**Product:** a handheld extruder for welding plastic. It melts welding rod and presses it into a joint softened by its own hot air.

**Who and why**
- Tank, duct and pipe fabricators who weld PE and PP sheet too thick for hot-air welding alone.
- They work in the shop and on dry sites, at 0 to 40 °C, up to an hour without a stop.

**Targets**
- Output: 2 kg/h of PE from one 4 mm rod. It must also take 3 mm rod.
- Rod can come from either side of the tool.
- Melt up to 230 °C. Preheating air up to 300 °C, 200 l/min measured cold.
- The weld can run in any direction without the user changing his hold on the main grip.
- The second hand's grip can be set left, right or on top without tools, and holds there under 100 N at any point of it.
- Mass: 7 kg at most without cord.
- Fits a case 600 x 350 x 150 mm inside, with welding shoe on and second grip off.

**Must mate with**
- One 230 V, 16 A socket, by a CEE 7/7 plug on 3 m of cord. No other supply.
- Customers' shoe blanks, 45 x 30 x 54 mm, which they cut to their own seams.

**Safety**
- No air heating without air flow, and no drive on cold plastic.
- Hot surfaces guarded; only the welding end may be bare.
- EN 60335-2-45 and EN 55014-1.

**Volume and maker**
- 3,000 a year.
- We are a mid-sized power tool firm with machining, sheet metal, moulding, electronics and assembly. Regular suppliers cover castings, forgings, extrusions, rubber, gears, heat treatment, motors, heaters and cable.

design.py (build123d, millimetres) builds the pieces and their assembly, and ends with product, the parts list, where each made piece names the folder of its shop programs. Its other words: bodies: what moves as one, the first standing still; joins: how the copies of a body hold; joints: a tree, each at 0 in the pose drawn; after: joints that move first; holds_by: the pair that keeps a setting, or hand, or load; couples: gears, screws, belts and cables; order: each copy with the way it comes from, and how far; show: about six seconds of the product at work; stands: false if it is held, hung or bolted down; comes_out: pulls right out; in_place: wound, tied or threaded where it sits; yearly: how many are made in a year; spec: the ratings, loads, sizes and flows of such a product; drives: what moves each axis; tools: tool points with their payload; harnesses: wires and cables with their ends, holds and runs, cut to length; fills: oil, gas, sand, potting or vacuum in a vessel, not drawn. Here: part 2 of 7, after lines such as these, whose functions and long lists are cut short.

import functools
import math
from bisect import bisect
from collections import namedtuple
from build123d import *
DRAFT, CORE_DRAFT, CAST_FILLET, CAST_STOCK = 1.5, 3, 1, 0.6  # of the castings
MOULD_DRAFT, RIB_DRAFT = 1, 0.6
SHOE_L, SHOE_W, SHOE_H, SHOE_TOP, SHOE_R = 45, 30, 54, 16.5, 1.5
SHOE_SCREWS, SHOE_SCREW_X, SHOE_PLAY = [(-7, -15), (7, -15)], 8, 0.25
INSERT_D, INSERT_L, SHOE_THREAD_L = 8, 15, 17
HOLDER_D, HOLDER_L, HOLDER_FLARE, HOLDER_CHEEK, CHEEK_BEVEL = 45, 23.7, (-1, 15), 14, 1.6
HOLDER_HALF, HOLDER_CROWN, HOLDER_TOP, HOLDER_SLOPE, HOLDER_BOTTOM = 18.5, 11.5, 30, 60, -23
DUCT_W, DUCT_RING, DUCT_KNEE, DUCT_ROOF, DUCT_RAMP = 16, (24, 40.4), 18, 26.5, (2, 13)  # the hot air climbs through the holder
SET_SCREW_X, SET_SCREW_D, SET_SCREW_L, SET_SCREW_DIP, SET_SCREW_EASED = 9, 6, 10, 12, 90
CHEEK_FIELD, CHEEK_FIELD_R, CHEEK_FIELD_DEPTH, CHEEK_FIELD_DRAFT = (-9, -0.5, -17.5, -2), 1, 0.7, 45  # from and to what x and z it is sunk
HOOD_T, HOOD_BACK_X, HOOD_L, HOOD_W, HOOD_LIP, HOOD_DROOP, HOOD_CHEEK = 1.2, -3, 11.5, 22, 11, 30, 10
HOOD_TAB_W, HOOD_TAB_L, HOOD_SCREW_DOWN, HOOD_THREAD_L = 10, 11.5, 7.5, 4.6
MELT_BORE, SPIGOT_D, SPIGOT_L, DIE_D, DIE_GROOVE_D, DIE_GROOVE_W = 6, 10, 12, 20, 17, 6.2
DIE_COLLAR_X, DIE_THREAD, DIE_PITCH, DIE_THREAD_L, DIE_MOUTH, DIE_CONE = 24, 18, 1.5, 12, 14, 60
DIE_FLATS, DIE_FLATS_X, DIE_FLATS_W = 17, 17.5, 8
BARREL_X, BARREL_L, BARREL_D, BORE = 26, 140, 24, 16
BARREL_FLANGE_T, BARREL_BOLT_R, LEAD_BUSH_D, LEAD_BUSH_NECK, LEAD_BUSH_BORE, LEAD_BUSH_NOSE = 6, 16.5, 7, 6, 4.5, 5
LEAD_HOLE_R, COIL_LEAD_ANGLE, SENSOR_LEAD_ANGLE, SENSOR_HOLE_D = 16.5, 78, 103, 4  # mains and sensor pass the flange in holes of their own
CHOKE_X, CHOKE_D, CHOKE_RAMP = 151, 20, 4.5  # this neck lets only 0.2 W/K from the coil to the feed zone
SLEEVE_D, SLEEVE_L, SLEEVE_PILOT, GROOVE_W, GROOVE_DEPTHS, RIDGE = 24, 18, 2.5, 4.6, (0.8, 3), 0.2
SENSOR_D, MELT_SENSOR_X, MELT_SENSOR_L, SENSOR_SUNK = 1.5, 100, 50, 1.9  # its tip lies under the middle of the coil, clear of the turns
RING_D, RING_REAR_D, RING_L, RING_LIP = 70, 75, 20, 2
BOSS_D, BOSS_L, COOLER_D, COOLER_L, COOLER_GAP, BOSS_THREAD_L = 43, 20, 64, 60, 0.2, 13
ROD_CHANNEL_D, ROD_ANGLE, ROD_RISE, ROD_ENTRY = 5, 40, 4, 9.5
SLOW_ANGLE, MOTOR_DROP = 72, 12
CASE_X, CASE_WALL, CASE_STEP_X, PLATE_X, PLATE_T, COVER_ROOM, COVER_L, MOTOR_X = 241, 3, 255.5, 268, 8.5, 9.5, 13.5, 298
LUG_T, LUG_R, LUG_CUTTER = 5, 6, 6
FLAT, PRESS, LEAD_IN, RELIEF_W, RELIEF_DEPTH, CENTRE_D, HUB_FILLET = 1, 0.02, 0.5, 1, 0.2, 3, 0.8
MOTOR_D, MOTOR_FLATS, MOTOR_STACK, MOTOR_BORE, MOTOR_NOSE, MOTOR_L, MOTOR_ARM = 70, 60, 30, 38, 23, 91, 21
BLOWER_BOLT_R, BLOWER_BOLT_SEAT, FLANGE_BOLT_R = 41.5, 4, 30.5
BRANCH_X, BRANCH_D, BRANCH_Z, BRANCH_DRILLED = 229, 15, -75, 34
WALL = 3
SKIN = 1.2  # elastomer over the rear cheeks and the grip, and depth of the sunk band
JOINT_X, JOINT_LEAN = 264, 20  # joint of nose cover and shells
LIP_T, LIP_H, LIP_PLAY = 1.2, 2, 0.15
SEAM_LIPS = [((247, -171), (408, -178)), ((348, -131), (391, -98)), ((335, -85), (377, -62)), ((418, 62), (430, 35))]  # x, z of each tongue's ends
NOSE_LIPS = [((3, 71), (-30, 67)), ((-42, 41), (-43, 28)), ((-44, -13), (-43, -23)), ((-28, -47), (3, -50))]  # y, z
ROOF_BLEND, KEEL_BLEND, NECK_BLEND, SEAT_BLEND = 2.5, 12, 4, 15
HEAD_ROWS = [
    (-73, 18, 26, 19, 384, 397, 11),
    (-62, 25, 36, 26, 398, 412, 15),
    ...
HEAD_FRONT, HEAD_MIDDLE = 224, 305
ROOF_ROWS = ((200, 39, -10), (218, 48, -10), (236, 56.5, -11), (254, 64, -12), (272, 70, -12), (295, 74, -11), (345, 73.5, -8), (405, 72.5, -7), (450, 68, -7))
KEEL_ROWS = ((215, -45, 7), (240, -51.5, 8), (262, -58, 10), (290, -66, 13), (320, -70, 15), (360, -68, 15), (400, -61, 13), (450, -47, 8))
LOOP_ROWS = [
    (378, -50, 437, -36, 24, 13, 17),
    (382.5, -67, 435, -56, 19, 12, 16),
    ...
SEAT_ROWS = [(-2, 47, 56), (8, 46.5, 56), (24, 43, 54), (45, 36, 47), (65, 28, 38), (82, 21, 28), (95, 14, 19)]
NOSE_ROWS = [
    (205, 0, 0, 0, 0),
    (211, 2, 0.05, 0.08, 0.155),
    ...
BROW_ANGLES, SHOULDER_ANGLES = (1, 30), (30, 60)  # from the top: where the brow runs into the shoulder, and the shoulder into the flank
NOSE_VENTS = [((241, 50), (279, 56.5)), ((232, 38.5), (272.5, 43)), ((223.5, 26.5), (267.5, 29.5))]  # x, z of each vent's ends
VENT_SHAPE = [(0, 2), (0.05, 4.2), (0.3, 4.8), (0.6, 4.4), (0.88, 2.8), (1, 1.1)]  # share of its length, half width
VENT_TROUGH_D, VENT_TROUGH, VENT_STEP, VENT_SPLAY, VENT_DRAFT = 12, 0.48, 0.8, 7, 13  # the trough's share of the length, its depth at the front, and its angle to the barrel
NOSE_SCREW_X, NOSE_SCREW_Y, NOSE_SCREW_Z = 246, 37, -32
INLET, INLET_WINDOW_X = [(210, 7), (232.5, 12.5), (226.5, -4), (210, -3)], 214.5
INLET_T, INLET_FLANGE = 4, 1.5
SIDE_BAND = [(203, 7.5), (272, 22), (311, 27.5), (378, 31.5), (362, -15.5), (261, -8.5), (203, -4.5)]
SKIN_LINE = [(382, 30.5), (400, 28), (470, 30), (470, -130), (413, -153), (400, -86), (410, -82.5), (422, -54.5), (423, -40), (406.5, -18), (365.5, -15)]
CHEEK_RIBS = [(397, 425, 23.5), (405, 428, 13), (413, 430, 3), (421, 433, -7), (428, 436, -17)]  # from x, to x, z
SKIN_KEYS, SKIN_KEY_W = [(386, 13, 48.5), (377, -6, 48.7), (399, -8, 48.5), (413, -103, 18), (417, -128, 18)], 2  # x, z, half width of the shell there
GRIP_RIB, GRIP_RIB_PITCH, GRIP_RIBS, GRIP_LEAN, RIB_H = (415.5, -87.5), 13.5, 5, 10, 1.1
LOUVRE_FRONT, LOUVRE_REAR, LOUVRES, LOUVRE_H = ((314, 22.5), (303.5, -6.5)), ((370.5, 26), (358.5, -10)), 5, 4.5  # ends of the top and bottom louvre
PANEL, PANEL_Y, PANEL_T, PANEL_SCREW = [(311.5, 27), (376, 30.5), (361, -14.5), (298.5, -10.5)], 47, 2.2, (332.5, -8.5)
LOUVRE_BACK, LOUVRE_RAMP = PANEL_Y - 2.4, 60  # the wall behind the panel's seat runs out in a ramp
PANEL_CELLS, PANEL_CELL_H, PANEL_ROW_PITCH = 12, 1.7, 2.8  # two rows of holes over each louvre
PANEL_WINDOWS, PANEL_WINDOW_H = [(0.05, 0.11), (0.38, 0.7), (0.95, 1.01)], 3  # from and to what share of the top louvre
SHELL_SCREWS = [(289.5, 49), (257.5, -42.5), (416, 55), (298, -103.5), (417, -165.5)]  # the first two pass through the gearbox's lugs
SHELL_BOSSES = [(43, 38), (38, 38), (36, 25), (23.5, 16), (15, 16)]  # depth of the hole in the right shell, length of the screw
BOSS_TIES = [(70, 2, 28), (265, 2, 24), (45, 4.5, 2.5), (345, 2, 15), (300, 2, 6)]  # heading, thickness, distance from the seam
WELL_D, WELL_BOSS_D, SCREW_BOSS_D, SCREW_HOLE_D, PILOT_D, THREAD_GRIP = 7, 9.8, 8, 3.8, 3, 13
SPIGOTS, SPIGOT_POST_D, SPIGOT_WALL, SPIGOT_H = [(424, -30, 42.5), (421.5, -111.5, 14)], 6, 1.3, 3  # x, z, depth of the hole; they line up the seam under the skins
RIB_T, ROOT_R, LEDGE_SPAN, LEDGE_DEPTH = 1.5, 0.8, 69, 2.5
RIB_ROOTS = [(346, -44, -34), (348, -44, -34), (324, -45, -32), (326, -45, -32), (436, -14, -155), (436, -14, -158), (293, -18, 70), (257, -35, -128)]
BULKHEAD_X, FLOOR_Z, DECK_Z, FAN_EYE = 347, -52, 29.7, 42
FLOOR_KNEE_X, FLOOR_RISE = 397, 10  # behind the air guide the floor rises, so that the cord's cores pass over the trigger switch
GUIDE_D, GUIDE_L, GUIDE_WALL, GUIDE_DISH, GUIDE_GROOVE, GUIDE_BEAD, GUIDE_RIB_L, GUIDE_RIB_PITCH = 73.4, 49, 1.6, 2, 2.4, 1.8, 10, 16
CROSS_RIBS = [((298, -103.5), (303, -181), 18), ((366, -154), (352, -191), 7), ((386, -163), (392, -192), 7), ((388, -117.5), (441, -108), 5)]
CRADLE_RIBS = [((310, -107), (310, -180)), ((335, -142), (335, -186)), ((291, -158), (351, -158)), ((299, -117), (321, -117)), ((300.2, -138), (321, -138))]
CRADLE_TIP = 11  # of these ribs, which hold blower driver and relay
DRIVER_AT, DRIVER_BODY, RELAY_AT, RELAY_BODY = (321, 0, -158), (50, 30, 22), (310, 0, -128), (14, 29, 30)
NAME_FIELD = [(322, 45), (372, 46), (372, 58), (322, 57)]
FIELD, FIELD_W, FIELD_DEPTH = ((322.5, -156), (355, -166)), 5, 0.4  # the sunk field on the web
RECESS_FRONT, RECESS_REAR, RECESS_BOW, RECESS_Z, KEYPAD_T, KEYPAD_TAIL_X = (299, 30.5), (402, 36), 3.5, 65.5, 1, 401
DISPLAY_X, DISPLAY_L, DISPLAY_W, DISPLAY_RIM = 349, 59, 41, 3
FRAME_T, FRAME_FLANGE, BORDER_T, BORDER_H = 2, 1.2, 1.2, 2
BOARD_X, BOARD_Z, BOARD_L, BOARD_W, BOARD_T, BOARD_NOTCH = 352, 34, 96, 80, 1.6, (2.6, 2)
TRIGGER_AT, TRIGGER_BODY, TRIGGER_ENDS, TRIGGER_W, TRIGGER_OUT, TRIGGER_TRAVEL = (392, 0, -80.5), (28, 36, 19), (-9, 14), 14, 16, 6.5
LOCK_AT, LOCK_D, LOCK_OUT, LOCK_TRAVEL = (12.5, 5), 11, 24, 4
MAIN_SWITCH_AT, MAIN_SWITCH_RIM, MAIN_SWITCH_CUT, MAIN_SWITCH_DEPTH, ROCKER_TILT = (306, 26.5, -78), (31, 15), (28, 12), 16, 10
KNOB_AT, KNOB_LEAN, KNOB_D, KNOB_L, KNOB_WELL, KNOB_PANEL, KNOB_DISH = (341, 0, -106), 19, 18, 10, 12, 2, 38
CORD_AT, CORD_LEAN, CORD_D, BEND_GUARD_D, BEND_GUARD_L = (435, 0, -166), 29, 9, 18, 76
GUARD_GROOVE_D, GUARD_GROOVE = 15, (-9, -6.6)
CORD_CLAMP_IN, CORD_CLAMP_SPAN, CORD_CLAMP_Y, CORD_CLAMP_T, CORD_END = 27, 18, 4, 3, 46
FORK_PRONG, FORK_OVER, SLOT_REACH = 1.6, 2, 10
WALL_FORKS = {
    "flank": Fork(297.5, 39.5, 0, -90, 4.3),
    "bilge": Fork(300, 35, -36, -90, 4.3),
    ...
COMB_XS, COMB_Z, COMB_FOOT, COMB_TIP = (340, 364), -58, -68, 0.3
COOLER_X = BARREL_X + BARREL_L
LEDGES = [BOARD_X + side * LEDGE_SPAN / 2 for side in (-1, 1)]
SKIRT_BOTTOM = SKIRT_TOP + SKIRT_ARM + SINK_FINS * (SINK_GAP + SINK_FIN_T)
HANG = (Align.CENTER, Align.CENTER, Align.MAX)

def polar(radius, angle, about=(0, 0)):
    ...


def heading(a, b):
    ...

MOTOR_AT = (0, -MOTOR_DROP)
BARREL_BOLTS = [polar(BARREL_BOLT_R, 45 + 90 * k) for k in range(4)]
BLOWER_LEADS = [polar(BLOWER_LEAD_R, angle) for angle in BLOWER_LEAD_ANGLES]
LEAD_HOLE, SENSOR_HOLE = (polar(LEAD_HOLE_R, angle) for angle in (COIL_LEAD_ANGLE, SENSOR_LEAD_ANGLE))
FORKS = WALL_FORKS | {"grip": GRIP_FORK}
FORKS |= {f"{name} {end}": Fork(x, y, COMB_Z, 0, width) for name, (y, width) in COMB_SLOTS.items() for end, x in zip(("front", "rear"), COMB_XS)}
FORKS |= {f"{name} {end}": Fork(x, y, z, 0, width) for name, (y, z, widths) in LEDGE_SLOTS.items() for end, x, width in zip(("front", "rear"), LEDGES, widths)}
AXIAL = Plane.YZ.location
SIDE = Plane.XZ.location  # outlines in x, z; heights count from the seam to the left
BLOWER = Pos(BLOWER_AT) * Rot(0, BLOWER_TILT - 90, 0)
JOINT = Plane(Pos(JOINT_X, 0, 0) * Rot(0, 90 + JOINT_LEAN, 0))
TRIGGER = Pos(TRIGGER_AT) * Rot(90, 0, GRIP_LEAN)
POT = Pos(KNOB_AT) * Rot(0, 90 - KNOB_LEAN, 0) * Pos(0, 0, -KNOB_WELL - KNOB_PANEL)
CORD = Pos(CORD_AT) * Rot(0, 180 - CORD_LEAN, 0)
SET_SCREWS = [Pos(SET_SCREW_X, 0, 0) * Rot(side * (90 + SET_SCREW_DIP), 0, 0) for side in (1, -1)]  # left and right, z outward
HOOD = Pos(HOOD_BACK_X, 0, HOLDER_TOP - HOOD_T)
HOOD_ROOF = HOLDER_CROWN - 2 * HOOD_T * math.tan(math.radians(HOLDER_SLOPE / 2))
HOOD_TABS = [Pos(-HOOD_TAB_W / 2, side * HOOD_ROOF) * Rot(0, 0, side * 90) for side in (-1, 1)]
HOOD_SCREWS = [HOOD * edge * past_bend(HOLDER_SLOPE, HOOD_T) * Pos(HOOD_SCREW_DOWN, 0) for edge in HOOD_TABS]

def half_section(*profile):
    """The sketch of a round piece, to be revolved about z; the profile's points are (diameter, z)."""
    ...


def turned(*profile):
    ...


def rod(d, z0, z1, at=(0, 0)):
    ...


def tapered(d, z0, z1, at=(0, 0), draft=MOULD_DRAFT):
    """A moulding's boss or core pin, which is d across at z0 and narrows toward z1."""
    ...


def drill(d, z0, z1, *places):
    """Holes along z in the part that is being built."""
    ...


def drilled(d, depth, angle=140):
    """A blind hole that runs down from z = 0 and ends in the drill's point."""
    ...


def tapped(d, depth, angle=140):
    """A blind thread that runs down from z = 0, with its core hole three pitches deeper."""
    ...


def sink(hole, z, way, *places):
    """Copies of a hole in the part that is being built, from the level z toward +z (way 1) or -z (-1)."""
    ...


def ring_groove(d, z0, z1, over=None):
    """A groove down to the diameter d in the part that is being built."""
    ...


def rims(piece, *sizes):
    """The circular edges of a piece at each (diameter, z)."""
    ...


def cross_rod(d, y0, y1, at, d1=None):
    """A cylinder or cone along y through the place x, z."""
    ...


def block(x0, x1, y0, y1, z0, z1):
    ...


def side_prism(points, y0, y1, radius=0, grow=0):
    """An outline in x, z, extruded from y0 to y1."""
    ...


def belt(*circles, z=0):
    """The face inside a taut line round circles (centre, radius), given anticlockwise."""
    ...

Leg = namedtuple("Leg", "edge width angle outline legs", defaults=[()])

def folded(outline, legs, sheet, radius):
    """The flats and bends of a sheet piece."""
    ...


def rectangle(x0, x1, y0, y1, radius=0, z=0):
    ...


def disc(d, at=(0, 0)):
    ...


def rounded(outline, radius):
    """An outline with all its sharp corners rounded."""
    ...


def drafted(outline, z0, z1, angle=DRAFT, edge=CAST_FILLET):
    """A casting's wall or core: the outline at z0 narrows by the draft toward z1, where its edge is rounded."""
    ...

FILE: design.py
# ---------------------------------------------------------------- sculpted surfaces


def smooth(rows, count):
    """Rows at even steps, on curves through the given ones that never overshoot them."""
    steps = [math.dist(a, b) for a, b in zip(rows, rows[1:])]
    rates = [[(v - u) / h for u, v in zip(a, b)] for a, b, h in zip(rows, rows[1:], steps)]
    slopes = [rates[0], *([2 * p * q / (p + q) if p * q > 0 else 0 for p, q in zip(a, b)] for a, b in zip(rates, rates[1:])), rates[-1]]
    out = []
    for i in range(count):
        s, k = i * sum(steps) / (count - 1), 0
        while k < len(steps) - 1 and s > steps[k]:
            s, k = s - steps[k], k + 1
        t, h = s / steps[k], steps[k]
        weights = ((1 + 2 * t) * (1 - t) ** 2, t * t * (3 - 2 * t), t * (1 - t) ** 2 * h, t * t * (t - 1) * h)
        out.append([sum(w * v for w, v in zip(weights, column)) for column in zip(rows[k], rows[k + 1], slopes[k], slopes[k + 1])])
    return out


def eased(corners, setbacks):
    """Control points of an open outline whose inner corners are rounded over their setbacks."""
    points = [corners[0]]
    for before, corner, after, back in zip(corners, corners[1:], corners[2:], setbacks):
        first, last = (corner + (p - corner) * min(back / (p - corner).length, 0.36) for p in (before, after))
        points += [first, corner, last]
    return points + [corners[-1]]


def inset(net, normals, depth):
    """The net of control points moved inward by a wall's depth, each section staying in its plane."""
    out = []
    for i, (ring, normal) in enumerate(zip(net, normals)):
        turn, moved = math.copysign(1, normal.cross(ring[-1] - ring[0]).dot(ring[0] - ring[len(ring) // 2])), []
        for j, point in enumerate(ring):
            near = ring[max(j - 1, 0) : j + 2]
            legs = [(b - a).normalized() for a, b in zip(near, near[1:])]
            along = (legs[0] + legs[-1]).normalized()
            inward = normal.cross(along) * turn
            run = net[min(i + 1, len(net) - 1)][j] - net[max(i - 1, 0)][j]
            steep = min(math.hypot(1, run.dot(inward) / run.dot(normal)), 1.8)
            moved.append(point + inward * (depth * steep / along.dot(legs[0])))
        out.append(moved)
    return out


def half_body(net, normals, depth):
    """The left half of a body lofted through smooth sections; with depth, what lies that far under its surface."""
    count = len(net[0])
    knots = [0] * 3 + list(range(count - 2)) + [count - 3] * 3
    rings = inset(net, normals, depth) if depth else net
    return Solid.make_loft([Wire([Edge.make_bspline(ring, knots, 3), Edge.make_line(ring[-1], ring[0])]) for ring in rings]).split(Plane.XZ)


@functools.cache
def beyond(rows, way, depth):
    """All that lies above (way 1) or below (-1) a crowned face."""
    wires = []
    for x, middle, change in smooth(rows, 14):
        z = middle - way * depth
        left, right = (x, -50, z + change), (x, 50, z + change)
        frame = Wire.make_polygon([right, (x, 50, way * 110), (x, -50, way * 110), left], close=False)
        wires.append(Wire([Edge.make_bezier(left, (x, 0, z - change), right), *frame.edges()]))
    return Solid.make_loft(wires)


def creases(body, *places):
    """The edges whose middles lie nearest to these places."""
    return [min(body.edges(), key=lambda edge: (edge @ 0.5 - Vector(place)).length) for place in places]


def blended(body, radius, *places):
    """The body with its creases at these places rounded, one after the other."""
    for place in places:
        body = body.solid().fillet(radius, creases(body, place))
    return body


def crowned(body, depth):
    """The body under the roof."""
    return body.cut(beyond(ROOF_ROWS, 1, depth))


def fade(value, start, end):
    """Rises smoothly from 0 at the start to 1 at the end."""
    share = min(max((value - start) / (end - start), 0), 1)
    return share * share * (3 - 2 * share)


@functools.cache
def head_loft(depth):
    net = []
    for z, front, middle, rear, corner, back, across in smooth(HEAD_ROWS, 26):
        plan = [(HEAD_FRONT, 4), (HEAD_FRONT, -front), (HEAD_MIDDLE, -middle), (corner, -rear), (back, -across), (back + (across + 4) / 9, 4)]
        net.append(eased([Vector(x, y, z) for x, y in plan], (6, 45, 9, 9)))
    return half_body(net, [Vector(0, 0, 1)] * len(net), depth).split(JOINT.offset(-depth))


@functools.cache
def open_head(depth):
    """The head before its crown is cut."""
    return blended(head_loft(depth).cut(beyond(KEEL_ROWS, -1, depth)), KEEL_BLEND - depth, (DISPLAY_X, -30, -65))


@functools.cache
def head(depth):
    body = crowned(open_head(depth), depth)
    return body if depth else blended(body, ROOF_BLEND, (DISPLAY_X, -40, 65))


@functools.cache
def grip_loop(depth):
    net, normals, side = [], [], Vector(0, -1, 0)
    for xi, zi, xo, zo, half, inner, outer in smooth(LOOP_ROWS, 34):
        a, b = Vector(xi, 0, zi), Vector(xo, 0, zo)
        way = (b - a).normalized()
        shape = [(-0.2, -0.02), (0.2, 0), (0.62, 0.17), (0.95, 0.6), (1, 1.1)]
        first, last = ([end + side * (half * out) + way * (rounding * on) for out, on in shape] for end, rounding in ((a, inner), (b, -outer)))
        net.append([*first, (first[-1] + last[-1]) / 2 + side * ((first[-1] - last[-1]).length / 80), *last[::-1]])
        normals.append(way.cross(side))
    return half_body(net, normals, depth)


@functools.cache
def blower_seat(depth):
    net, face = [], Plane(BLOWER)
    for back, r, top in smooth(SEAT_ROWS, 10):
        ring = [(-1.005 * r, 4), *(polar(-1.02 * r, angle) for angle in range(10, 131, 20))]
        ring += [(0.45 * top + 0.35 * r, -0.62 * r), (top, -0.56 * r), (top + 5, -0.5 * r), (top + 8, -0.25 * r), (top + 8, 4)]
        net.append([face.from_local_coords((up, y, -back)) for up, y in ring])
    return half_body(net, [face.z_dir] * len(net), depth)


@functools.cache
def shell_body(depth):
    """Head, grip loop and blower seat of the left shell as one full body; under the surface, the blower's face has draft and a round foot."""
    face = Plane(BLOWER * Pos(0, 0, -depth) * Rot(RIB_DRAFT if depth else 0, 0, 0))
    body = head(depth).fuse(grip_loop(depth).fuse(blower_seat(depth)).split(face, Keep.BOTTOM))
    necks = [Vector(x + on, -half, z) for (x, z, _, _, half, _, _), on in ((LOOP_ROWS[-2], -20), (LOOP_ROWS[1], 20))]
    body = blended(body, NECK_BLEND + depth, *necks)
    back, _, top = SEAT_ROWS[4]
    if depth == WALL:
        return body.fillet(WALL / 2, body.faces().filter_by(face)[0].edges().filter_by(lambda edge: edge.center().Y < -1))
    return body if depth else blended(body, SEAT_BLEND, face.from_local_coords((top / 2, -26, -back)))


@functools.cache
def nose_body(depth):
    """The nose cover's left half, which grows from the ring's circle to the head's section; its hollow neck meets the crown in a crease."""
    rim = open_head(0).faces().filter_by(JOINT).sort_by(Axis.X)[0].outer_wire()
    spots = [(math.hypot(p.X - JOINT_X, p.Z) * math.copysign(1, p.Z), -p.Y) for p in rim.positions([k / 900 for k in range(900)]) if p.Y < -0.01]
    table = sorted((heading((0, 0), spot), math.hypot(*spot)) for spot in spots)
    net, normals = [], []
    for x, lean, brow, shoulder, flank in smooth(NOSE_ROWS, 15):
        up, ring = Vector(0, 0, 1).rotate(Axis.Y, lean), []
        for angle in range(-5, 186, 5):
            full = table[min(bisect(table, (180 - abs(180 - abs(angle)), 0)), len(table) - 1)][1]
            grown = brow + (shoulder - brow) * fade(angle, *BROW_ANGLES) + (flank - shoulder) * fade(angle, *SHOULDER_ANGLES)
            high, wide = polar(RING_REAR_D / 2 + (full - RING_REAR_D / 2) * grown, angle)
            ring.append(Vector(x + depth * grown / 10, -wide, 0) + up * high)
        net.append(ring)
        normals.append(Vector(up.Z, 0, -up.X))
    return crowned(half_body(net, normals, depth), depth)


def on_nose(x, z):
    """The point of the nose cover's left flank at x, z, and its normal."""
    return min(nose_body(0).solid().find_intersection_points(Axis((x, -60, z), (0, 1, 0))), key=lambda hit: hit[0].Y)


# ---------------------------------------------------------------- shells and covers


def recess(grow):
    """The keypad's opening in the roof, bowed at both ends; each bow leaves the seam with draft."""
    (front, narrow), (rear, wide) = RECESS_FRONT, RECESS_REAR
    front, rear, narrow, wide = front - grow - DISPLAY_X, rear + grow - DISPLAY_X, narrow + grow, wide + grow
    with BuildSketch() as outline:
        with BuildLine():
            for side in (-1, 1):
                TangentArc((front - RECESS_BOW, 0), (front, side * narrow), tangent=polar(1, side * (90 - CORE_DRAFT)))
                Line((front, side * narrow), (rear, side * wide))
                TangentArc((rear + RECESS_BOW, 0), (rear, side * wide), tangent=polar(1, side * (90 + CORE_DRAFT)))
        make_face()
        fillet(outline.vertices().filter_by(lambda corner: abs(corner.Y) > 1), 2.5 + grow)
    return outline.sketch.face()


def louvre_lines():
    between = lambda ends, k: Vector(ends[0]) + (Vector(ends[1]) - Vector(ends[0])) * (k / (LOUVRES - 1))
    return [(between(LOUVRE_FRONT, k), between(LOUVRE_REAR, k)) for k in range(LOUVRES)]


def slit(a, b, height, y0, y1):
    """An opening from a to b whose ends lean with the nose cover's joint."""
    up = Vector(math.tan(math.radians(JOINT_LEAN)), 1) * (height / 2)
    return side_prism([(p.X, p.Y) for p in (a - up, b - up, b + up, a + up)], y0, y1)


def louvres():
    return [slit(a, b, LOUVRE_H, -55, 0.3 - LOUVRE_BACK) for a, b in louvre_lines()]


def louvre_pad():
    """The wall behind the side panel's seat."""
    return SIDE * drafted(rounded(Face(Wire.make_polygon(PANEL).offset_2d(1, Kind.INTERSECTION)), 2.5), LOUVRE_BACK, LOUVRE_BACK + WALL, -LOUVRE_RAMP, 0)


def strip(a, b, width=RIB_T):
    return belt((a, width / 2), (b, width / 2))


def rib(outline, tip=0):
    """A rib or boss of the left shell: its free end, so far from the seam, has this outline, and it thickens toward the wall."""
    return SIDE * drafted(outline, tip, 60, -RIB_DRAFT, 0)


def pocket(outline, floor, angle=MOULD_DRAFT):
    """A hollow in the left shell that widens from its floor to the seam."""
    return SIDE * drafted(outline, floor, -1, -angle, 0)


def core_pin(d, mouth, floor, at):
    return SIDE * drafted(disc(d, at), mouth, floor, RIB_DRAFT, 0)


def screw_scoop(grow):
    """The way in for the screw that holds the blower to the left shell."""
    r = 3.8 + grow
    return BLOWER * Solid.extrude(belt(((0, -BLOWER_BOLT_R), r), ((0, -BLOWER_BOLT_R - 15), r + 0.4), z=-55), (0, 0, 55 - BLOWER_BOLT_SEAT + grow))


def boss_foot(k):
    return LUG_T / 2 if k < 2 else 0


def skin_field():
    return rib(rounded(Face(Wire.make_polygon(SKIN_LINE)), 2), -1)


def skin_keys():
    """The dovetailed plugs by which a skin holds in its shell's wall."""
    return [SIDE * Pos(x, z) * drafted(Face.make_rect(2 * SKIN_KEY_W, SKIN_KEY_W), half - SKIN / 2, half - WALL - 1, -10, 0) for x, z, half in SKIN_KEYS]


def ledge(x):
    """The rib whose notch holds the power board's edge and whose top carries the display frame."""
    (front, narrow), (rear, wide) = RECESS_FRONT, RECESS_REAR
    floor, frame = BOARD_W / 2 - BOARD_NOTCH[1] + 0.1, narrow + (wide - narrow) * (x - front) / (rear - front) + FRAME_FLANGE + 0.3
    tip, over, shelf = floor - LEDGE_DEPTH, BOARD_Z + BOARD_T + 0.1, RECESS_Z - FRAME_T
    board = [(60, BOARD_Z - 9), (tip, BOARD_Z - 3), (tip, BOARD_Z), (floor, BOARD_Z), (floor, over), (tip + 0.8, over), (tip, over + 0.6)]
    display = [(tip, shelf - 10), (frame - LEDGE_DEPTH, shelf - 3), (frame - LEDGE_DEPTH, shelf), (frame, shelf), (frame, 80), (60, 80)]
    profile = Face(Wire.make_polygon([(x - 3, -out, z) for out, z in board + display]))
    return rib(strip((x, 0), (x, 90)), 25) & Solid.extrude(profile, (6, 0, 0))


def head_ribs():
    """Rim of the keypad's opening, ledges, the cradle of motor and heat sink, the fan's room with the air guide's stay, and the nose screw's boss."""
    cradle, flank, back = MOTOR_X + MOTOR_NOSE + 4, MOTOR_FLATS / 2 + 0.2, ROOF_ROWS[-1][0]
    round_motor = lambda d: AXIAL * rod(d, MOTOR_X, FLOOR_KNEE_X, MOTOR_AT)
    sink_foot, half = BOARD_Z + BOARD_T - SKIRT_BOTTOM, RIB_T / 2
    fan_room = Wire.make_polygon([(BULKHEAD_X, FLOOR_Z), (FLOOR_KNEE_X, FLOOR_Z), (back, FLOOR_Z + FLOOR_RISE), (back, DECK_Z), (BULKHEAD_X, DECK_Z)])
    outside, inside = (rounded(Face(fan_room.offset_2d(out, Kind.INTERSECTION)), 2 + out) for out in (half, -half))
    return [
        rib(rectangle(RECESS_FRONT[0] - RECESS_BOW - 2, RECESS_REAR[0] + RECESS_BOW + 2.5, RECESS_Z + 0.4, 90)),
        *map(ledge, LEDGES),
        rib(strip((cradle, sink_foot - half - 0.4), (cradle, -48)), 16).cut(round_motor(MOTOR_D + 0.4).split(Plane.XZ.offset(flank), Keep.BOTTOM)),
        rib((outside - inside).face(), 0.1).cut(round_motor(GUIDE_D)),
        rib(strip((LEDGES[1], 5 - MOTOR_DROP), (LEDGES[1], -5 - MOTOR_DROP)), flank).cut(round_motor(GUIDE_D)),
        rib(rectangle(NOSE_SCREW_X - 5, NOSE_SCREW_X + 20, NOSE_SCREW_Z - 3.6, NOSE_SCREW_Z + 3.6, 1), NOSE_SCREW_Y - 3.6),
    ]


def loop_ribs():
    """Cradle of the trigger switch, the potentiometer's panel, the bend guard's seat, the cross ribs and the cradle of driver and relay."""
    (deep, high, thick), well, (groove, groove_end) = TRIGGER_BODY, KNOB_D / 2 + 1.5, GUARD_GROOVE
    cradle = [strip((-6, y), (deep + 18, y)) for y in (-12, 16)] + [strip((22, -high / 2 - 2), (22, high / 2 + 2))]
    panel = rectangle(-well - RIB_T, well + RIB_T, 0.1, 20, 2) - rectangle(-well, well, KNOB_PANEL - 0.06, 30, 0.8)
    return [
        *[TRIGGER * SIDE.inverse() * rib(outline, thick / 2 - 4) for outline in cradle],
        POT * rib(panel.face()),
        CORD * rib(rectangle(-25, 14, groove + 0.1, groove_end - 0.1)),
        *[rib(strip(a, b), tip) for a, b, tip in CROSS_RIBS],
        *[rib(strip(*ends), CRADLE_TIP) for ends in CRADLE_RIBS],
    ]


def fork_frame(fork):
    """On the seam beside a wire fork, with z along its wires."""
    return Pos(fork.x, 0, fork.z) * Rot(0, 90 - fork.heading, 0)


def wire_slot(fork):
    """The round-bottomed slot, open toward the seam, into which a bundle is pressed."""
    r = fork.width / 2
    section = belt(((0, -fork.y), r), ((0, SLOT_REACH - fork.y), r + SLOT_REACH * math.tan(math.radians(MOULD_DRAFT))), z=-RIB_T)
    return fork_frame(fork) * Solid.extrude(section, (0, 0, 2 * RIB_T))


def wire_ribs():
    """The right shell's forks, the two combs across its keel, and the grip's cross rib, raised to the seam."""
    prongs = lambda fork: strip(*[(side * (fork.width / 2 + FORK_PRONG), 0) for side in (-1, 1)])
    forks = [fork_frame(fork) * rib(prongs(fork), max(fork.y - (fork.count - 0.5) * fork.width - FORK_OVER, COMB_TIP)) for fork in WALL_FORKS.values()]
    combs = [((x, FLOOR_Z), (x, COMB_FOOT)) for x in COMB_XS] + [CROSS_RIBS[-1][:2]]
    return forks + [rib(strip(*ends), COMB_TIP) for ends in combs]

def shell_openings():
    """For keypad, trigger switch, trigger, driver, relay, knob, cord and blower, all open to the seam."""
    (deep, high, thick), (low, top), (first, *_, last) = TRIGGER_BODY, TRIGGER_ENDS, BLOWER_LEADS
    trigger = [pocket(rectangle(-0.1, deep + 0.1, -high / 2 - 0.1, high / 2 + 0.1), thick / 2), pocket(rectangle(-10, 1, low - 0.5, top + 0.5), TRIGGER_W / 2 + 0.5, CORE_DRAFT)]
    dish, past = KNOB_PANEL + KNOB_WELL - 1.8, GUARD_GROOVE[1] + 0.4
    return [
        Pos(DISPLAY_X, 0) * Solid.extrude(Pos(0, 0, RECESS_Z - 1) * recess(0), (0, 0, 12)),
        *[TRIGGER * SIDE.inverse() * hollow for hollow in trigger],
        *[pocket(Pos(x, z) * Face.make_rect(long + 0.2, tall + 0.2), wide / 2) for (x, _, z), (long, wide, tall) in ((DRIVER_AT, DRIVER_BODY), (RELAY_AT, RELAY_BODY))],
        POT * turned((0, -1), (7.2, -1), (7.2, 4), (KNOB_D + 1, 4), (KNOB_D + 1, dish), (KNOB_DISH, dish + 5), (0, dish + 20)),
        CORD * turned((0, -10), (GUARD_GROOVE_D, -10), (GUARD_GROOVE_D, past), (BEND_GUARD_D, past), (BEND_GUARD_D, 2), (0, 20)),
        BLOWER * Solid.extrude(belt(((0, 0), 26), (first, 2.5), (last, 2.5), ((last[0] + 1, -last[1]), 2.5)), (0, 0, -2 * WALL)),
    ]


def sunk_field(outline):
    return (SIDE * drafted(outline, 15, 55, -MOULD_DRAFT, 0)).cut(Pos(0, FIELD_DEPTH, 0) * shell_body(0))


@functools.cache
def shell_outside():
    """A left shell as a full body, with the band, the name field and the screw's scoop sunk into it."""
    name = sunk_field(rounded(Face(Wire.make_polygon(NAME_FIELD)), 0.5))
    return shell_body(0).cut(side_prism(SIDE_BAND, -60, -30).cut(head_loft(SKIN))).cut(screw_scoop(0), name)


@functools.cache
def skin_pocket():
    return skin_field().cut(shell_body(SKIN))


@functools.cache
def shell_room():
    """The hollow of a left shell, less the ribs that both shells have"""
    ties = [rib(strip(at, polar(19, toward, at), thick), tip) for at, (toward, thick, tip) in zip(SHELL_SCREWS, BOSS_TIES)]
    ribs = [louvre_pad(), screw_scoop(2.4), *head_ribs(), *loop_ribs(), *ties]
    room = functools.reduce(lambda left, each: left.cut(each), ribs, shell_body(WALL))
    return room.fillet(ROOT_R, creases(room, *RIB_ROOTS))


def lips(face, stretches, run, play, start):
    """Tongues on the wall round a section of the hollow, from "start" outside it, each between two places; with play, their rebates."""
    solids, rings = [], [wire.positions([k / count for k in range(count)]) for wire in face.wires() for count in [round(wire.length)]]
    for ends in stretches:
        points = min(rings, key=lambda ring: min((point - ends[0]).length for point in ring))
        first, last = sorted(points.index(min(points, key=lambda point: (point - end).length)) for end in ends)
        first, last = (first, last) if 2 * (last - first) < len(points) else (last - len(points), first)
        steps = range(first - bool(play), last + bool(play) + 1)
        at = lambda k: points[k % len(points)]
        across = lambda k: (at(k + 1) - at(k - 1)).cross(face.normal_at()).normalized()
        out = -1 if face.is_inside(at(first) + across(first)) else 1
        sides = [Edge.make_spline_approx([at(k) + across(k) * (out * by) for k in steps], 0.01, max_deg=3) for by in (start, LIP_PLAY + LIP_T + play)]
        outline = Face(Wire([*sides, *[Edge.make_line(sides[0] @ end, sides[1] @ end) for end in (0, 1)]]))
        solids.append(Solid.extrude(outline if play else (outline - face).face(), run * (LIP_H + play)))
    return solids


def seam_lips(side, play=0):
    seam = shell_body(WALL).faces().filter_by(Plane.XZ)[0]
    return lips(seam, [[Vector(x, 0, z) for x, z in ends] for ends in SEAM_LIPS], Vector(0, side, 0), play, -RIB_T)


def nose_lips(play=0):
    half = head(WALL).split(JOINT).faces().filter_by(JOINT)[0]
    rim = half.edges().sort_by(Axis.Y)[:-1]
    joint = Face(Wire([*rim, *[edge.mirror(Plane.XZ) for edge in rim]]))
    on_joint = lambda y, z: Vector(JOINT_X + z * math.tan(math.radians(JOINT_LEAN)), y, z)
    stretches = [[on_joint(*end) for end in ends] for ends in NOSE_LIPS]
    return [lip.split(Plane.XZ) for lip in lips(joint, stretches, Vector(1, 0, 0), play, -RIB_T if play else LIP_PLAY)]


def joint_holes():
    """The rebates in a shell's joint face, the nose screw's pilot hole, and a second hole that cores out its boss."""
    return [*nose_lips(LIP_PLAY), *[AXIAL * tapered(d, NOSE_SCREW_X + 3, NOSE_SCREW_X + 17.5, (-NOSE_SCREW_Y - out, NOSE_SCREW_Z)) for d, out in ((PILOT_D + 0.2, 0), (PILOT_D, 4.6))]]


# A shell as a left-hand moulding: its full body, its hollow, the holes from outside and from inside, and what stands over the seam
Moulding = namedtuple("Moulding", "body room outer_holes inner_holes tongues")


@functools.cache
def left_moulding():
    panel_boss = cross_rod(7, -PANEL_Y, 9 - PANEL_Y, PANEL_SCREW, 6.6)
    body = shell_outside().cut(sunk_field(strip(*FIELD, FIELD_W)), side_prism(PANEL, -60, -PANEL_Y, 1.5, 0.2)).fuse(TRIGGER * tapered(LOCK_D + 5, 16, LOCK_OUT - LOCK_TRAVEL, LOCK_AT))
    sockets = [rib(disc(SPIGOT_POST_D + 2 * SPIGOT_WALL, (x, z))) for x, z, _ in SPIGOTS]
    room = shell_room().cut(panel_boss, *sockets, *[rib(disc(WELL_BOSS_D, at), boss_foot(k)) for k, at in enumerate(SHELL_SCREWS)])
    outer = [louvre.cut(panel_boss) for louvre in louvres()]
    outer += [core_pin(2.5, PANEL_Y + 1, PANEL_Y - 10, PANEL_SCREW), TRIGGER * tapered(LOCK_D + 1.6, LOCK_OUT, 12, LOCK_AT, CORE_DRAFT)]
    for k, at in enumerate(SHELL_SCREWS):
        outer += [rib(disc(WELL_D, at), boss_foot(k) + WALL), cross_rod(SCREW_HOLE_D, -boss_foot(k), -10, at)]
    inner = [*seam_lips(-1, LIP_PLAY), *[core_pin(SPIGOT_POST_D + 0.2, 0, depth, (x, z)) for x, z, depth in SPIGOTS]]
    return Moulding(body, room, outer, inner + shell_openings(), [])


@functools.cache
def right_moulding():
    (rim_l, rim_w), (cut_l, cut_w), (x, out, z) = MAIN_SWITCH_RIM, MAIN_SWITCH_CUT, MAIN_SWITCH_AT
    switch = lambda long, wide, low, high: block(x - long / 2, x + long / 2, -out - high, -out - low, z - wide / 2, z + wide / 2)
    posts = [(side * CORD_CLAMP_SPAN / 2, -CORD_CLAMP_IN) for side in (-1, 1)]
    saddle = [CORD * rib(strip(*posts, 2), CORD_CLAMP_Y), *[CORD * rib(disc(6.5, at)) for at in posts]]  # for the cord clamp
    pad = switch(rim_l + 4, rim_w + 4, -WALL, 0)
    body = shell_outside().fuse(pad).cut(switch(rim_l + 0.6, rim_w + 0.6, 0, 5))
    spigots = [rib(disc(SPIGOT_POST_D, at), 0) for *at, _ in SPIGOTS]
    room = shell_room().cut(pad, *saddle, *spigots, *wire_ribs(), *[rib(disc(SCREW_BOSS_D, at), boss_foot(k)) for k, at in enumerate(SHELL_SCREWS)])
    outer = louvres() + [switch(cut_l + 0.2, cut_w + 0.2, -WALL, 5)]
    inner = [switch(rim_l, rim_w, -2 * WALL, -WALL), *[CORD * core_pin(2.5, 0, 13, at) for at in posts]]  # the switch's wedges catch behind the pad
    for k, (at, (depth, screw)) in enumerate(zip(SHELL_SCREWS, SHELL_BOSSES)):
        thread_from = max(screw - boss_foot(k) - WALL - THREAD_GRIP, 1)
        inner += [core_pin(4.2, 0, thread_from, at), core_pin(PILOT_D, thread_from, depth, at)]
    inner += [core_pin(SPIGOT_POST_D - 2 * SPIGOT_WALL + 0.4, -SPIGOT_H, depth, at) for *at, depth in SPIGOTS]
    pegs = [SIDE * drafted(disc(SPIGOT_POST_D - 0.1, at), 0, -SPIGOT_H, MOULD_DRAFT, 0.4) for *at, _ in SPIGOTS]
    inner += [wire_slot(fork) for fork in FORKS.values()]
    return Moulding(body, room, outer, inner + shell_openings(), seam_lips(1) + pegs)


def hollowed(body, room):
    """A shell's wall, knitted from the faces of its body and of the hollow, which opens only at the seam and the joint."""
    room = Compound(room.split(JOINT))
    faces = [*body.faces(), *room.faces()]
    for plane in (Plane.XZ, JOINT):
        ends, openings = ([face for face in shape.faces().filter_by(plane) if plane.contains(face.center(), 0.001)] for shape in (body, room))
        faces = [face for face in faces if face not in ends + openings] + [rim for end in ends for rim in end.cut(*openings).faces()]
    return Solid(Shell(faces))


def shell(moulding):
    with BuildPart() as half:
        add(hollowed(moulding.body.cut(skin_pocket()), moulding.room))
        if moulding.tongues:
            add(moulding.tongues)
        add(moulding.outer_holes, mode=Mode.SUBTRACT)
        add(moulding.inner_holes + skin_keys(), mode=Mode.SUBTRACT)
        add([*joint_holes(), BLOWER * rod(SCREW_HOLE_D, -BLOWER_BOLT_SEAT - 1, 1, (0, -BLOWER_BOLT_R))], mode=Mode.SUBTRACT)
    return half.part


def make_left_shell():
    return shell(left_moulding())


def make_right_shell():
    return mirror(shell(right_moulding()), Plane.XZ)


def skin_ribs():
    bar = lambda a, b: side_prism([(a[0], a[1] - 1.2), (b[0], b[1] - 1.2), (b[0], b[1] + 1.2), (a[0], a[1] + 1.2)], -60, -2, 1)
    middles = [polar(k * GRIP_RIB_PITCH, GRIP_LEAN - 89, GRIP_RIB) for k in range(GRIP_RIBS)]
    cheek = [bar((x0, z), (x1, z)) & head_loft(-RIB_H) for x0, x1, z in CHEEK_RIBS]
    return cheek + [bar(polar(-8, GRIP_LEAN, at), polar(8, GRIP_LEAN, at)) & grip_loop(-RIB_H) for at in middles]


@functools.cache
def make_left_grip_skin():
    with BuildPart() as skin:
        add(shell_body(0))
        add(skin_field(), mode=Mode.INTERSECT)
        add(skin_ribs())
        add(shell_body(SKIN), mode=Mode.SUBTRACT)
        add([key.cut(shell_body(WALL)) for key in skin_keys()])
    return skin.part


def make_right_grip_skin():
    return mirror(make_left_grip_skin(), Plane.XZ)


@functools.cache
def vent(front, rear):
    """A drop, round at the front: a trough that leads into a window, both drawn along y, and the wall behind the trough, which draws along x."""
    a, b = on_nose(*front)[0], on_nose(*rear)[0]
    across = on_nose((a.X + b.X) / 2, (a.Z + b.Z) / 2)[1].cross(Vector(b.X - a.X, 0, b.Z - a.Z))
    length, lean = math.dist(front, rear), math.tan(math.radians(VENT_DRAFT))

    def outline(depth):
        back, narrowed = depth * lean / length, 1 - depth * lean / max(half for _, half in VENT_SHAPE)
        rim = [*VENT_SHAPE, *[(share, -half) for share, half in VENT_SHAPE[::-1]]]
        points = [a + (b - a) * (back + share * (1 - 2 * back)) + across * (half * narrowed / across.Z) + (0, depth, 0) for share, half in rim]
        return Wire([Edge.make_bspline(points, list(range(len(points) + 1)), 3, periodic=True)])

    drop = Solid.make_loft([outline(depth) for depth in (-WALL, 3 * WALL)], ruled=True)
    centre = a + Vector(0, b.Y - a.Y, b.Z - a.Z).normalized() * (VENT_TROUGH_D / 2 - VENT_STEP)
    axis, run = Pos(centre) * Rot(0, 0, -VENT_SPLAY) * AXIAL, VENT_TROUGH * length
    sill = Plane(a + (run, 0, 0), z_dir=Vector(1, 0, 0).rotate(Axis.Z, -VENT_SPLAY))
    trough, wall = axis * rod(VENT_TROUGH_D, -WALL, run + WALL), axis * tapered(VENT_TROUGH_D + WALL + 1, -3 * WALL, run + WALL)
    return drop & trough, wall.split(sill, Keep.BOTTOM), drop.split(sill)


@functools.cache
def nose_room():
    """The hollow of the nose cover's left half"""
    front = NOSE_ROWS[0][0]
    post = AXIAL * tapered(13, front, JOINT_X, (-NOSE_SCREW_Y, NOSE_SCREW_Z))
    return nose_body(WALL).split(Plane.YZ.offset(front + 2.5)).cut(post, *[vent(*ends)[1] for ends in NOSE_VENTS])


def nose_bore():
    front = NOSE_ROWS[0][0]
    return AXIAL * tapered(COOLER_D + 0.5, front + 3, front - 5)


def make_nose_cover():
    front = NOSE_ROWS[0][0]
    screw = (-NOSE_SCREW_Y, NOSE_SCREW_Z)
    scoops, _, windows = zip(*[vent(*ends) for ends in NOSE_VENTS])
    with BuildPart() as cover:
        add(nose_body(0))
        add(side_prism(SIDE_BAND, -60, -30).cut(nose_body(SKIN)).split(Plane((front + 1.5, -RING_REAR_D / 2 - 1, 0), z_dir=(1, -1, 0))), mode=Mode.SUBTRACT)
        add(nose_room(), mode=Mode.SUBTRACT)
        add([*scoops, *windows, side_prism(INLET, -60, -30, 1)], mode=Mode.SUBTRACT)
        add([AXIAL * tapered(8.8, front, NOSE_SCREW_X, screw), AXIAL * tapered(4.1, NOSE_SCREW_X, JOINT_X, screw)], mode=Mode.SUBTRACT)
        add(nose_lips())
        mirror(about=Plane.XZ)
        add(AXIAL * tapered(COOLER_D + 4.5, front + 1, front - 5))  # spigot under the ring
        add([nose_bore(), rod(BRANCH_D, -60, -36, (BRANCH_X, 0))], mode=Mode.SUBTRACT)
    return cover.part


def rod_axis():
    """The left rod's way, from just inside the feed sleeve out to its inlet."""
    way = Vector(1, 0, 0).rotate(Axis.Y, -ROD_RISE).rotate(Axis.Z, -ROD_ANGLE)
    return Axis(Vector(COOLER_X + SLEEVE_L, -ROD_ENTRY, 0) - way * 3, way)


def rod_channel(d):
    return Solid.make_cylinder(d / 2, 70, Plane(rod_axis().position, z_dir=rod_axis().direction))


def inlet_face():
    a, b, c = (on_nose(*corner)[0] for corner in INLET[:3])
    return Plane(a, z_dir=(c - a).cross(b - a)).offset(-0.4)


def inlet_scoop(out, start=INLET_WINDOW_X, grow=0):
    """The rod's way through the inlet is a scoop from outside (out 1) and one from inside (-1), which meet in a window."""
    axis, r = rod_axis(), ROD_CHANNEL_D / 2 + grow
    section = belt(((out * (r / math.cos(math.radians(ROD_ANGLE)) - r), 0), r), ((-out * 12, 0), r + 0.4))
    return Solid.extrude(Pos(axis.intersect(Plane.YZ.offset(start))) * Rot(0, 0, -CORE_DRAFT) * AXIAL * section, axis.direction * 20 * out)


@functools.cache
def make_left_rod_inlet():
    with BuildPart() as inlet:
        add(side_prism(INLET, -60, -20, 1, INLET_FLANGE))
        add(Pos(0, 0.1, 0) * nose_body(WALL), mode=Mode.INTERSECT)  # a flange behind the nose cover's wall
        add(side_prism(INLET, -60, -20, 1, PRESS))
        split(bisect_by=inlet_face().offset(-INLET_T))
        add(inlet_scoop(1, INLET[0][0] + 0.6, 1.4))  # carries the rod to the cooling body
        split(bisect_by=inlet_face(), keep=Keep.BOTTOM)
        split(bisect_by=Plane.XZ.offset(COOLER_D / 2 + 0.3))
        add([inlet_scoop(1), inlet_scoop(-1)], mode=Mode.SUBTRACT)
    return inlet.part


def make_right_rod_inlet():
    return mirror(make_left_rod_inlet(), Plane.XZ)


def make_side_panel():
    (start, end), *rows = louvre_lines()
    cells = [[a + (b - a) * (on / PANEL_CELLS) + (0, side * PANEL_ROW_PITCH / 2) for on in (k, k + 0.75)] for a, b in rows for side in (-1, 1) for k in range(PANEL_CELLS)]
    windows = [[start + (end - start) * share + (0, 0.5) for share in ends] for ends in PANEL_WINDOWS]
    with BuildPart() as panel:
        add(side_prism(PANEL, -PANEL_T, 0, 1.5))
        chamfer(panel.faces().sort_by(Axis.Y)[0].edges(), 0.6)
        add([slit(a, b, PANEL_CELL_H, -5, 1) for a, b in cells if ((a + b) / 2 - Vector(PANEL_SCREW)).length > 6], mode=Mode.SUBTRACT)
        add([slit(a, b, PANEL_WINDOW_H, -5, 1) for a, b in windows], mode=Mode.SUBTRACT)
        add(cross_rod(3.2, -5, 1, PANEL_SCREW), mode=Mode.SUBTRACT)
    return panel.part


def make_insulating_ring():
    seat, step = COOLER_D + 0.2, RING_L - 4
    inside = [(COOLER_D + 4.8, RING_L), (COOLER_D + 4.6, step), (COOLER_D + 3, step), (seat, RING_LIP), (BOSS_D + 0.4, RING_LIP), (BOSS_D + 0.4, 0)]
    with BuildPart() as ring:
        revolve(half_section((RING_D, 0), (RING_REAR_D, RING_L), *inside), Axis.Z)
        fillet(rims(ring, (RING_D, 0)), 1)
        fillet(rims(ring, (seat, RING_LIP)), 0.6)
    return ring.part


# ---------------------------------------------------------------- shoe and melt path


def shoe_outline(z=0):
    return rectangle(-SHOE_W / 2, SHOE_W / 2, SHOE_TOP - SHOE_H, SHOE_TOP, SHOE_R, z)


def make_shoe():
    with BuildPart() as shoe:
        extrude(shoe_outline(), -SHOE_L)
        chamfer(shoe.faces().filter_by(Plane.XY).edges(), LEAD_IN)
        drill(MELT_BORE, -SHOE_L, 0)
        drill(SPIGOT_D, -SPIGOT_L, 0)
        chamfer(rims(shoe, (SPIGOT_D, 0)), LEAD_IN)
        sink(tapped(INSERT_D, SHOE_THREAD_L), 0, -1, *SHOE_SCREWS)
    return shoe.part


def make_shoe_insert():
    """Flush with the shoe's seat: its screw draws it on to the holder, so that no preload passes through the PTFE"""
    with BuildPart() as insert:
        Cylinder(INSERT_D / 2, INSERT_L, align=HANG)
        chamfer(insert.edges().filter_by(GeomType.CIRCLE), LEAD_IN)
        drill(4, -INSERT_L, 0)
        Box(INSERT_D, 1.2, 3, mode=Mode.SUBTRACT)
    return insert.part


def holder_outline(z):
    eave = HOLDER_TOP - (HOLDER_HALF - HOLDER_CROWN) * math.tan(math.radians(HOLDER_SLOPE))
    right = [(HOLDER_HALF, HOLDER_BOTTOM), (HOLDER_HALF, eave), (HOLDER_CROWN, HOLDER_TOP)]
    return rounded(Face(Wire.make_polygon([(x, y, z) for x, y in right] + [(-x, y, z) for x, y in right[::-1]])), 2 * HOOD_T)


def holder_section(share, z):
    """The holder's outline, a share of the way to its round end."""
    blend = lambda point: point * (1 - share) + point.normalized() * (share * (HOLDER_D - 1) / 2) + Vector(0, 0, z)
    return Wire([Edge.make_three_point_arc(*[blend(edge @ t) for t in (0, 0.5, 1)]) for edge in holder_outline(0).wire().order_edges()])


def holder_cores():
    """What the front slide and the rear slide keep free: the shoe's slot, the duct's two ends (130 mm2 at the least), and the bore."""
    (foot, heel), (floor, roof), half, top, flare = DUCT_RAMP, DUCT_RING, SHOE_W / 2 + SHOE_PLAY, SHOE_TOP + SHOE_PLAY, HOLDER_FLARE[1]
    outlet = [(-SHOE_L, top), (flare, top), (flare, DUCT_KNEE), (foot, DUCT_ROOF), (-SHOE_L, DUCT_ROOF)]
    inlet = [(foot, DUCT_ROOF), (foot, top), (heel, DUCT_W / 2), (SHOE_L, DUCT_W / 2), (SHOE_L, DUCT_ROOF)]
    front, rear = (AXIAL.inverse() * side_prism(way, -DUCT_W / 2, DUCT_W / 2) for way in (outlet, inlet))
    rear &= turned((floor, 0), (roof, 0), (roof, SHOE_L), (floor, SHOE_L))
    slot = Solid.extrude(rectangle(-half, half, -SHOE_H, top, SHOE_R), (0, 0, -SHOE_L))  # takes the 45 x 30 x 54 blank
    return [front.cut(rear), slot], [rear, rod(DIE_D - 2 * CAST_STOCK, 0, SHOE_L)]


def hood_seat():
    """The recess in which the hood and its tabs lie flush."""
    wide, long = HOOD_TAB_W / 2 + 0.3, HOOD_TAB_L + 0.3
    tabs = [Leg(Pos(-wide, 0) * edge, 4 * wide, HOLDER_SLOPE, tab_outline(long, 2 * wide)) for edge in HOOD_TABS]
    roof = rectangle(-HOOD_TAB_W / 2 - 3 * wide, wide - HOOD_TAB_W / 2, -HOOD_ROOF, HOOD_ROOF)
    return [AXIAL.inverse() * HOOD * solid for solid in folded(roof, tabs, 2 * HOOD_T, HOOD_T)]


def cheek_fields():
    """The sunk field on each cheek."""
    left = SIDE * drafted(rectangle(*CHEEK_FIELD, CHEEK_FIELD_R), HOLDER_HALF - CHEEK_FIELD_DEPTH, HOLDER_HALF + 1, -CHEEK_FIELD_DRAFT, 0)
    return [AXIAL.inverse() * field for field in (left, left.mirror(Plane.XZ))]


def holder_casting():
    start, end = HOLDER_FLARE
    with BuildPart() as casting:
        extrude(holder_outline(start), HOLDER_CHEEK + start, dir=(0, 0, -1))
        chamfer(casting.edges().group_by(Axis.Z)[0], CHEEK_BEVEL)
        add(Solid.make_loft([holder_outline(start).wire(), holder_section(0.4, (start + end) / 2), holder_section(1, end)]))
        add(rod(HOLDER_D + 2 * CAST_STOCK, end, HOLDER_L + CAST_STOCK))
        add([*sum(holder_cores(), []), *hood_seat(), *cheek_fields()], mode=Mode.SUBTRACT)
    return casting.part


def make_shoe_holder():
    with BuildPart() as holder:
        add(holder_casting())
        split(bisect_by=Plane.XY.offset(HOLDER_L), keep=Keep.BOTTOM)
        ring_groove(HOLDER_D, HOLDER_FLARE[1], HOLDER_L)
        drill(DIE_D, 0, HOLDER_L)
        chamfer(rims(holder, (HOLDER_D, HOLDER_L), (DIE_D, HOLDER_L)), LEAD_IN)
        drill(4.5, 0, HOLDER_L, *SHOE_SCREWS)
        drill(7.5, SHOE_SCREW_X, HOLDER_L, *SHOE_SCREWS)
        add([AXIAL.inverse() * place * rod(SET_SCREW_D, MELT_BORE, HOLDER_D) for place in SET_SCREWS], mode=Mode.SUBTRACT)
        add([AXIAL.inverse() * place * tapped(3, HOOD_THREAD_L, 118) for place in HOOD_SCREWS], mode=Mode.SUBTRACT)
    return holder.part


def tab_outline(length, half):
    tab = rectangle(0, length, -half, half)
    return tab.fillet_2d(2, tab.vertices().group_by(Axis.X)[-1])


def hood_sheet():
    """The hood's roof and its legs: a tab on each side, and the drooping lip with its two cheeks."""
    half, run = HOOD_W / 2 - 2 * HOOD_T, HOOD_LIP - 1.5
    low = HOOD_CHEEK - run * math.sin(math.radians(HOOD_DROOP))
    corners = [(0, -run / 2), polar(HOOD_CHEEK, HOOD_DROOP, (0, -run / 2)), polar(low, HOOD_DROOP, (0, run / 2)), (0, run / 2)]
    cheek = lambda side: Face(Wire.make_polygon([(x, -side * y) for x, y in corners]))
    cheeks = [Leg(Pos(HOOD_LIP - run / 2, side * half) * Rot(0, 0, side * 90), run, 90, cheek(side)) for side in (-1, 1)]
    lip = Leg(Pos(-HOOD_L, 0) * Rot(0, 0, 180), 2 * half, HOOD_DROOP, rectangle(0, HOOD_LIP, -half, half), cheeks)
    tab = (tab_outline(HOOD_TAB_L, HOOD_TAB_W / 2) - disc(3.2, (HOOD_SCREW_DOWN, 0))).face()
    return rectangle(-HOOD_L, 0, -HOOD_ROOF, HOOD_ROOF), [lip, *[Leg(edge, HOOD_TAB_W, HOLDER_SLOPE, tab) for edge in HOOD_TABS]]


def make_hood():
    with BuildPart() as hood:
        add(folded(*hood_sheet(), HOOD_T, HOOD_T))
    return hood.part


def make_die():
    end, spigot, journal, neck = BARREL_X + DIE_THREAD_L, SPIGOT_D - 0.04, DIE_D - 0.06, DIE_THREAD - 1.5 * DIE_PITCH
    cone = (DIE_MOUTH - MELT_BORE) / 2 / math.tan(math.radians(DIE_CONE / 2))
    outside = [(spigot, -SPIGOT_L), (spigot, 0), (journal, 0), (journal, DIE_COLLAR_X), (BARREL_D, DIE_COLLAR_X), (BARREL_D, BARREL_X), (DIE_THREAD, BARREL_X), (DIE_THREAD, end)]
    with BuildPart() as die:
        revolve(half_section(*outside, (DIE_MOUTH, end), (MELT_BORE, end - cone), (MELT_BORE, -SPIGOT_L)), Axis.Z)  # its collar seals on the barrel's ground face
        chamfer(rims(die, (spigot, -SPIGOT_L), (journal, 0)), LEAD_IN)
        chamfer(rims(die, (DIE_THREAD, end)), 1)
        ring_groove(DIE_GROOVE_D, SET_SCREW_X - DIE_GROOVE_W / 2, SET_SCREW_X + DIE_GROOVE_W / 2)  # for the holder's set screws
        ring_groove(neck, BARREL_X, BARREL_X + 2 * DIE_PITCH)
        with Locations((0, 0, DIE_FLATS_X)), GridLocations(DIE_FLATS + 4, 0, 2, 1):
            Box(4, DIE_D, DIE_FLATS_W, mode=Mode.SUBTRACT)  # spanner flats, ahead of the jacket ring
    return die.part

def make_barrel():
    flange, rim, choke, pilot = BARREL_L - BARREL_FLANGE_T, BOSS_D - 0.3, CHOKE_X - BARREL_X, BARREL_L - SLEEVE_PILOT
    outside = [(BARREL_D, 0), (BARREL_D, choke - CHOKE_RAMP), (CHOKE_D, choke), (CHOKE_D, flange), (rim, flange), (rim, BARREL_L)]
    with BuildPart() as barrel:
        revolve(half_section((BORE, 0), *outside, (BORE, BARREL_L)), Axis.Z)
        drill(SLEEVE_D, pilot, BARREL_L)  # centres it on the feed sleeve
        chamfer(rims(barrel, (BARREL_D, 0), (rim, flange), (rim, BARREL_L)), LEAD_IN)
        fillet(rims(barrel, (CHOKE_D, flange)), HUB_FILLET)
        chamfer(rims(barrel, (BORE, pilot)), GROOVE_DEPTHS[0])  # meets the floor of the feed grooves
        drill(DIE_THREAD, 0, DIE_THREAD_L + 1.5 * DIE_PITCH)
        sink(drilled(DIE_THREAD - DIE_PITCH, DIE_THREAD_L + 3.5 * DIE_PITCH), 0, 1)
        drill(4.5, flange, BARREL_L, *BARREL_BOLTS)
        drill(LEAD_BUSH_D, flange, BARREL_L, LEAD_HOLE)
        drill(SENSOR_HOLE_D, flange, BARREL_L, SENSOR_HOLE)
        chamfer(rims(barrel, (SENSOR_HOLE_D, BARREL_L)), LEAD_IN)
        with BuildSketch(Plane((0, BARREL_D / 2, MELT_SENSOR_X - BARREL_X + MELT_SENSOR_L / 2), x_dir=(0, 0, 1), z_dir=(0, 1, 0))):
            SlotCenterToCenter(MELT_SENSOR_L, SENSOR_D)
        extrude(amount=-SENSOR_SUNK, mode=Mode.SUBTRACT)
    return barrel.part
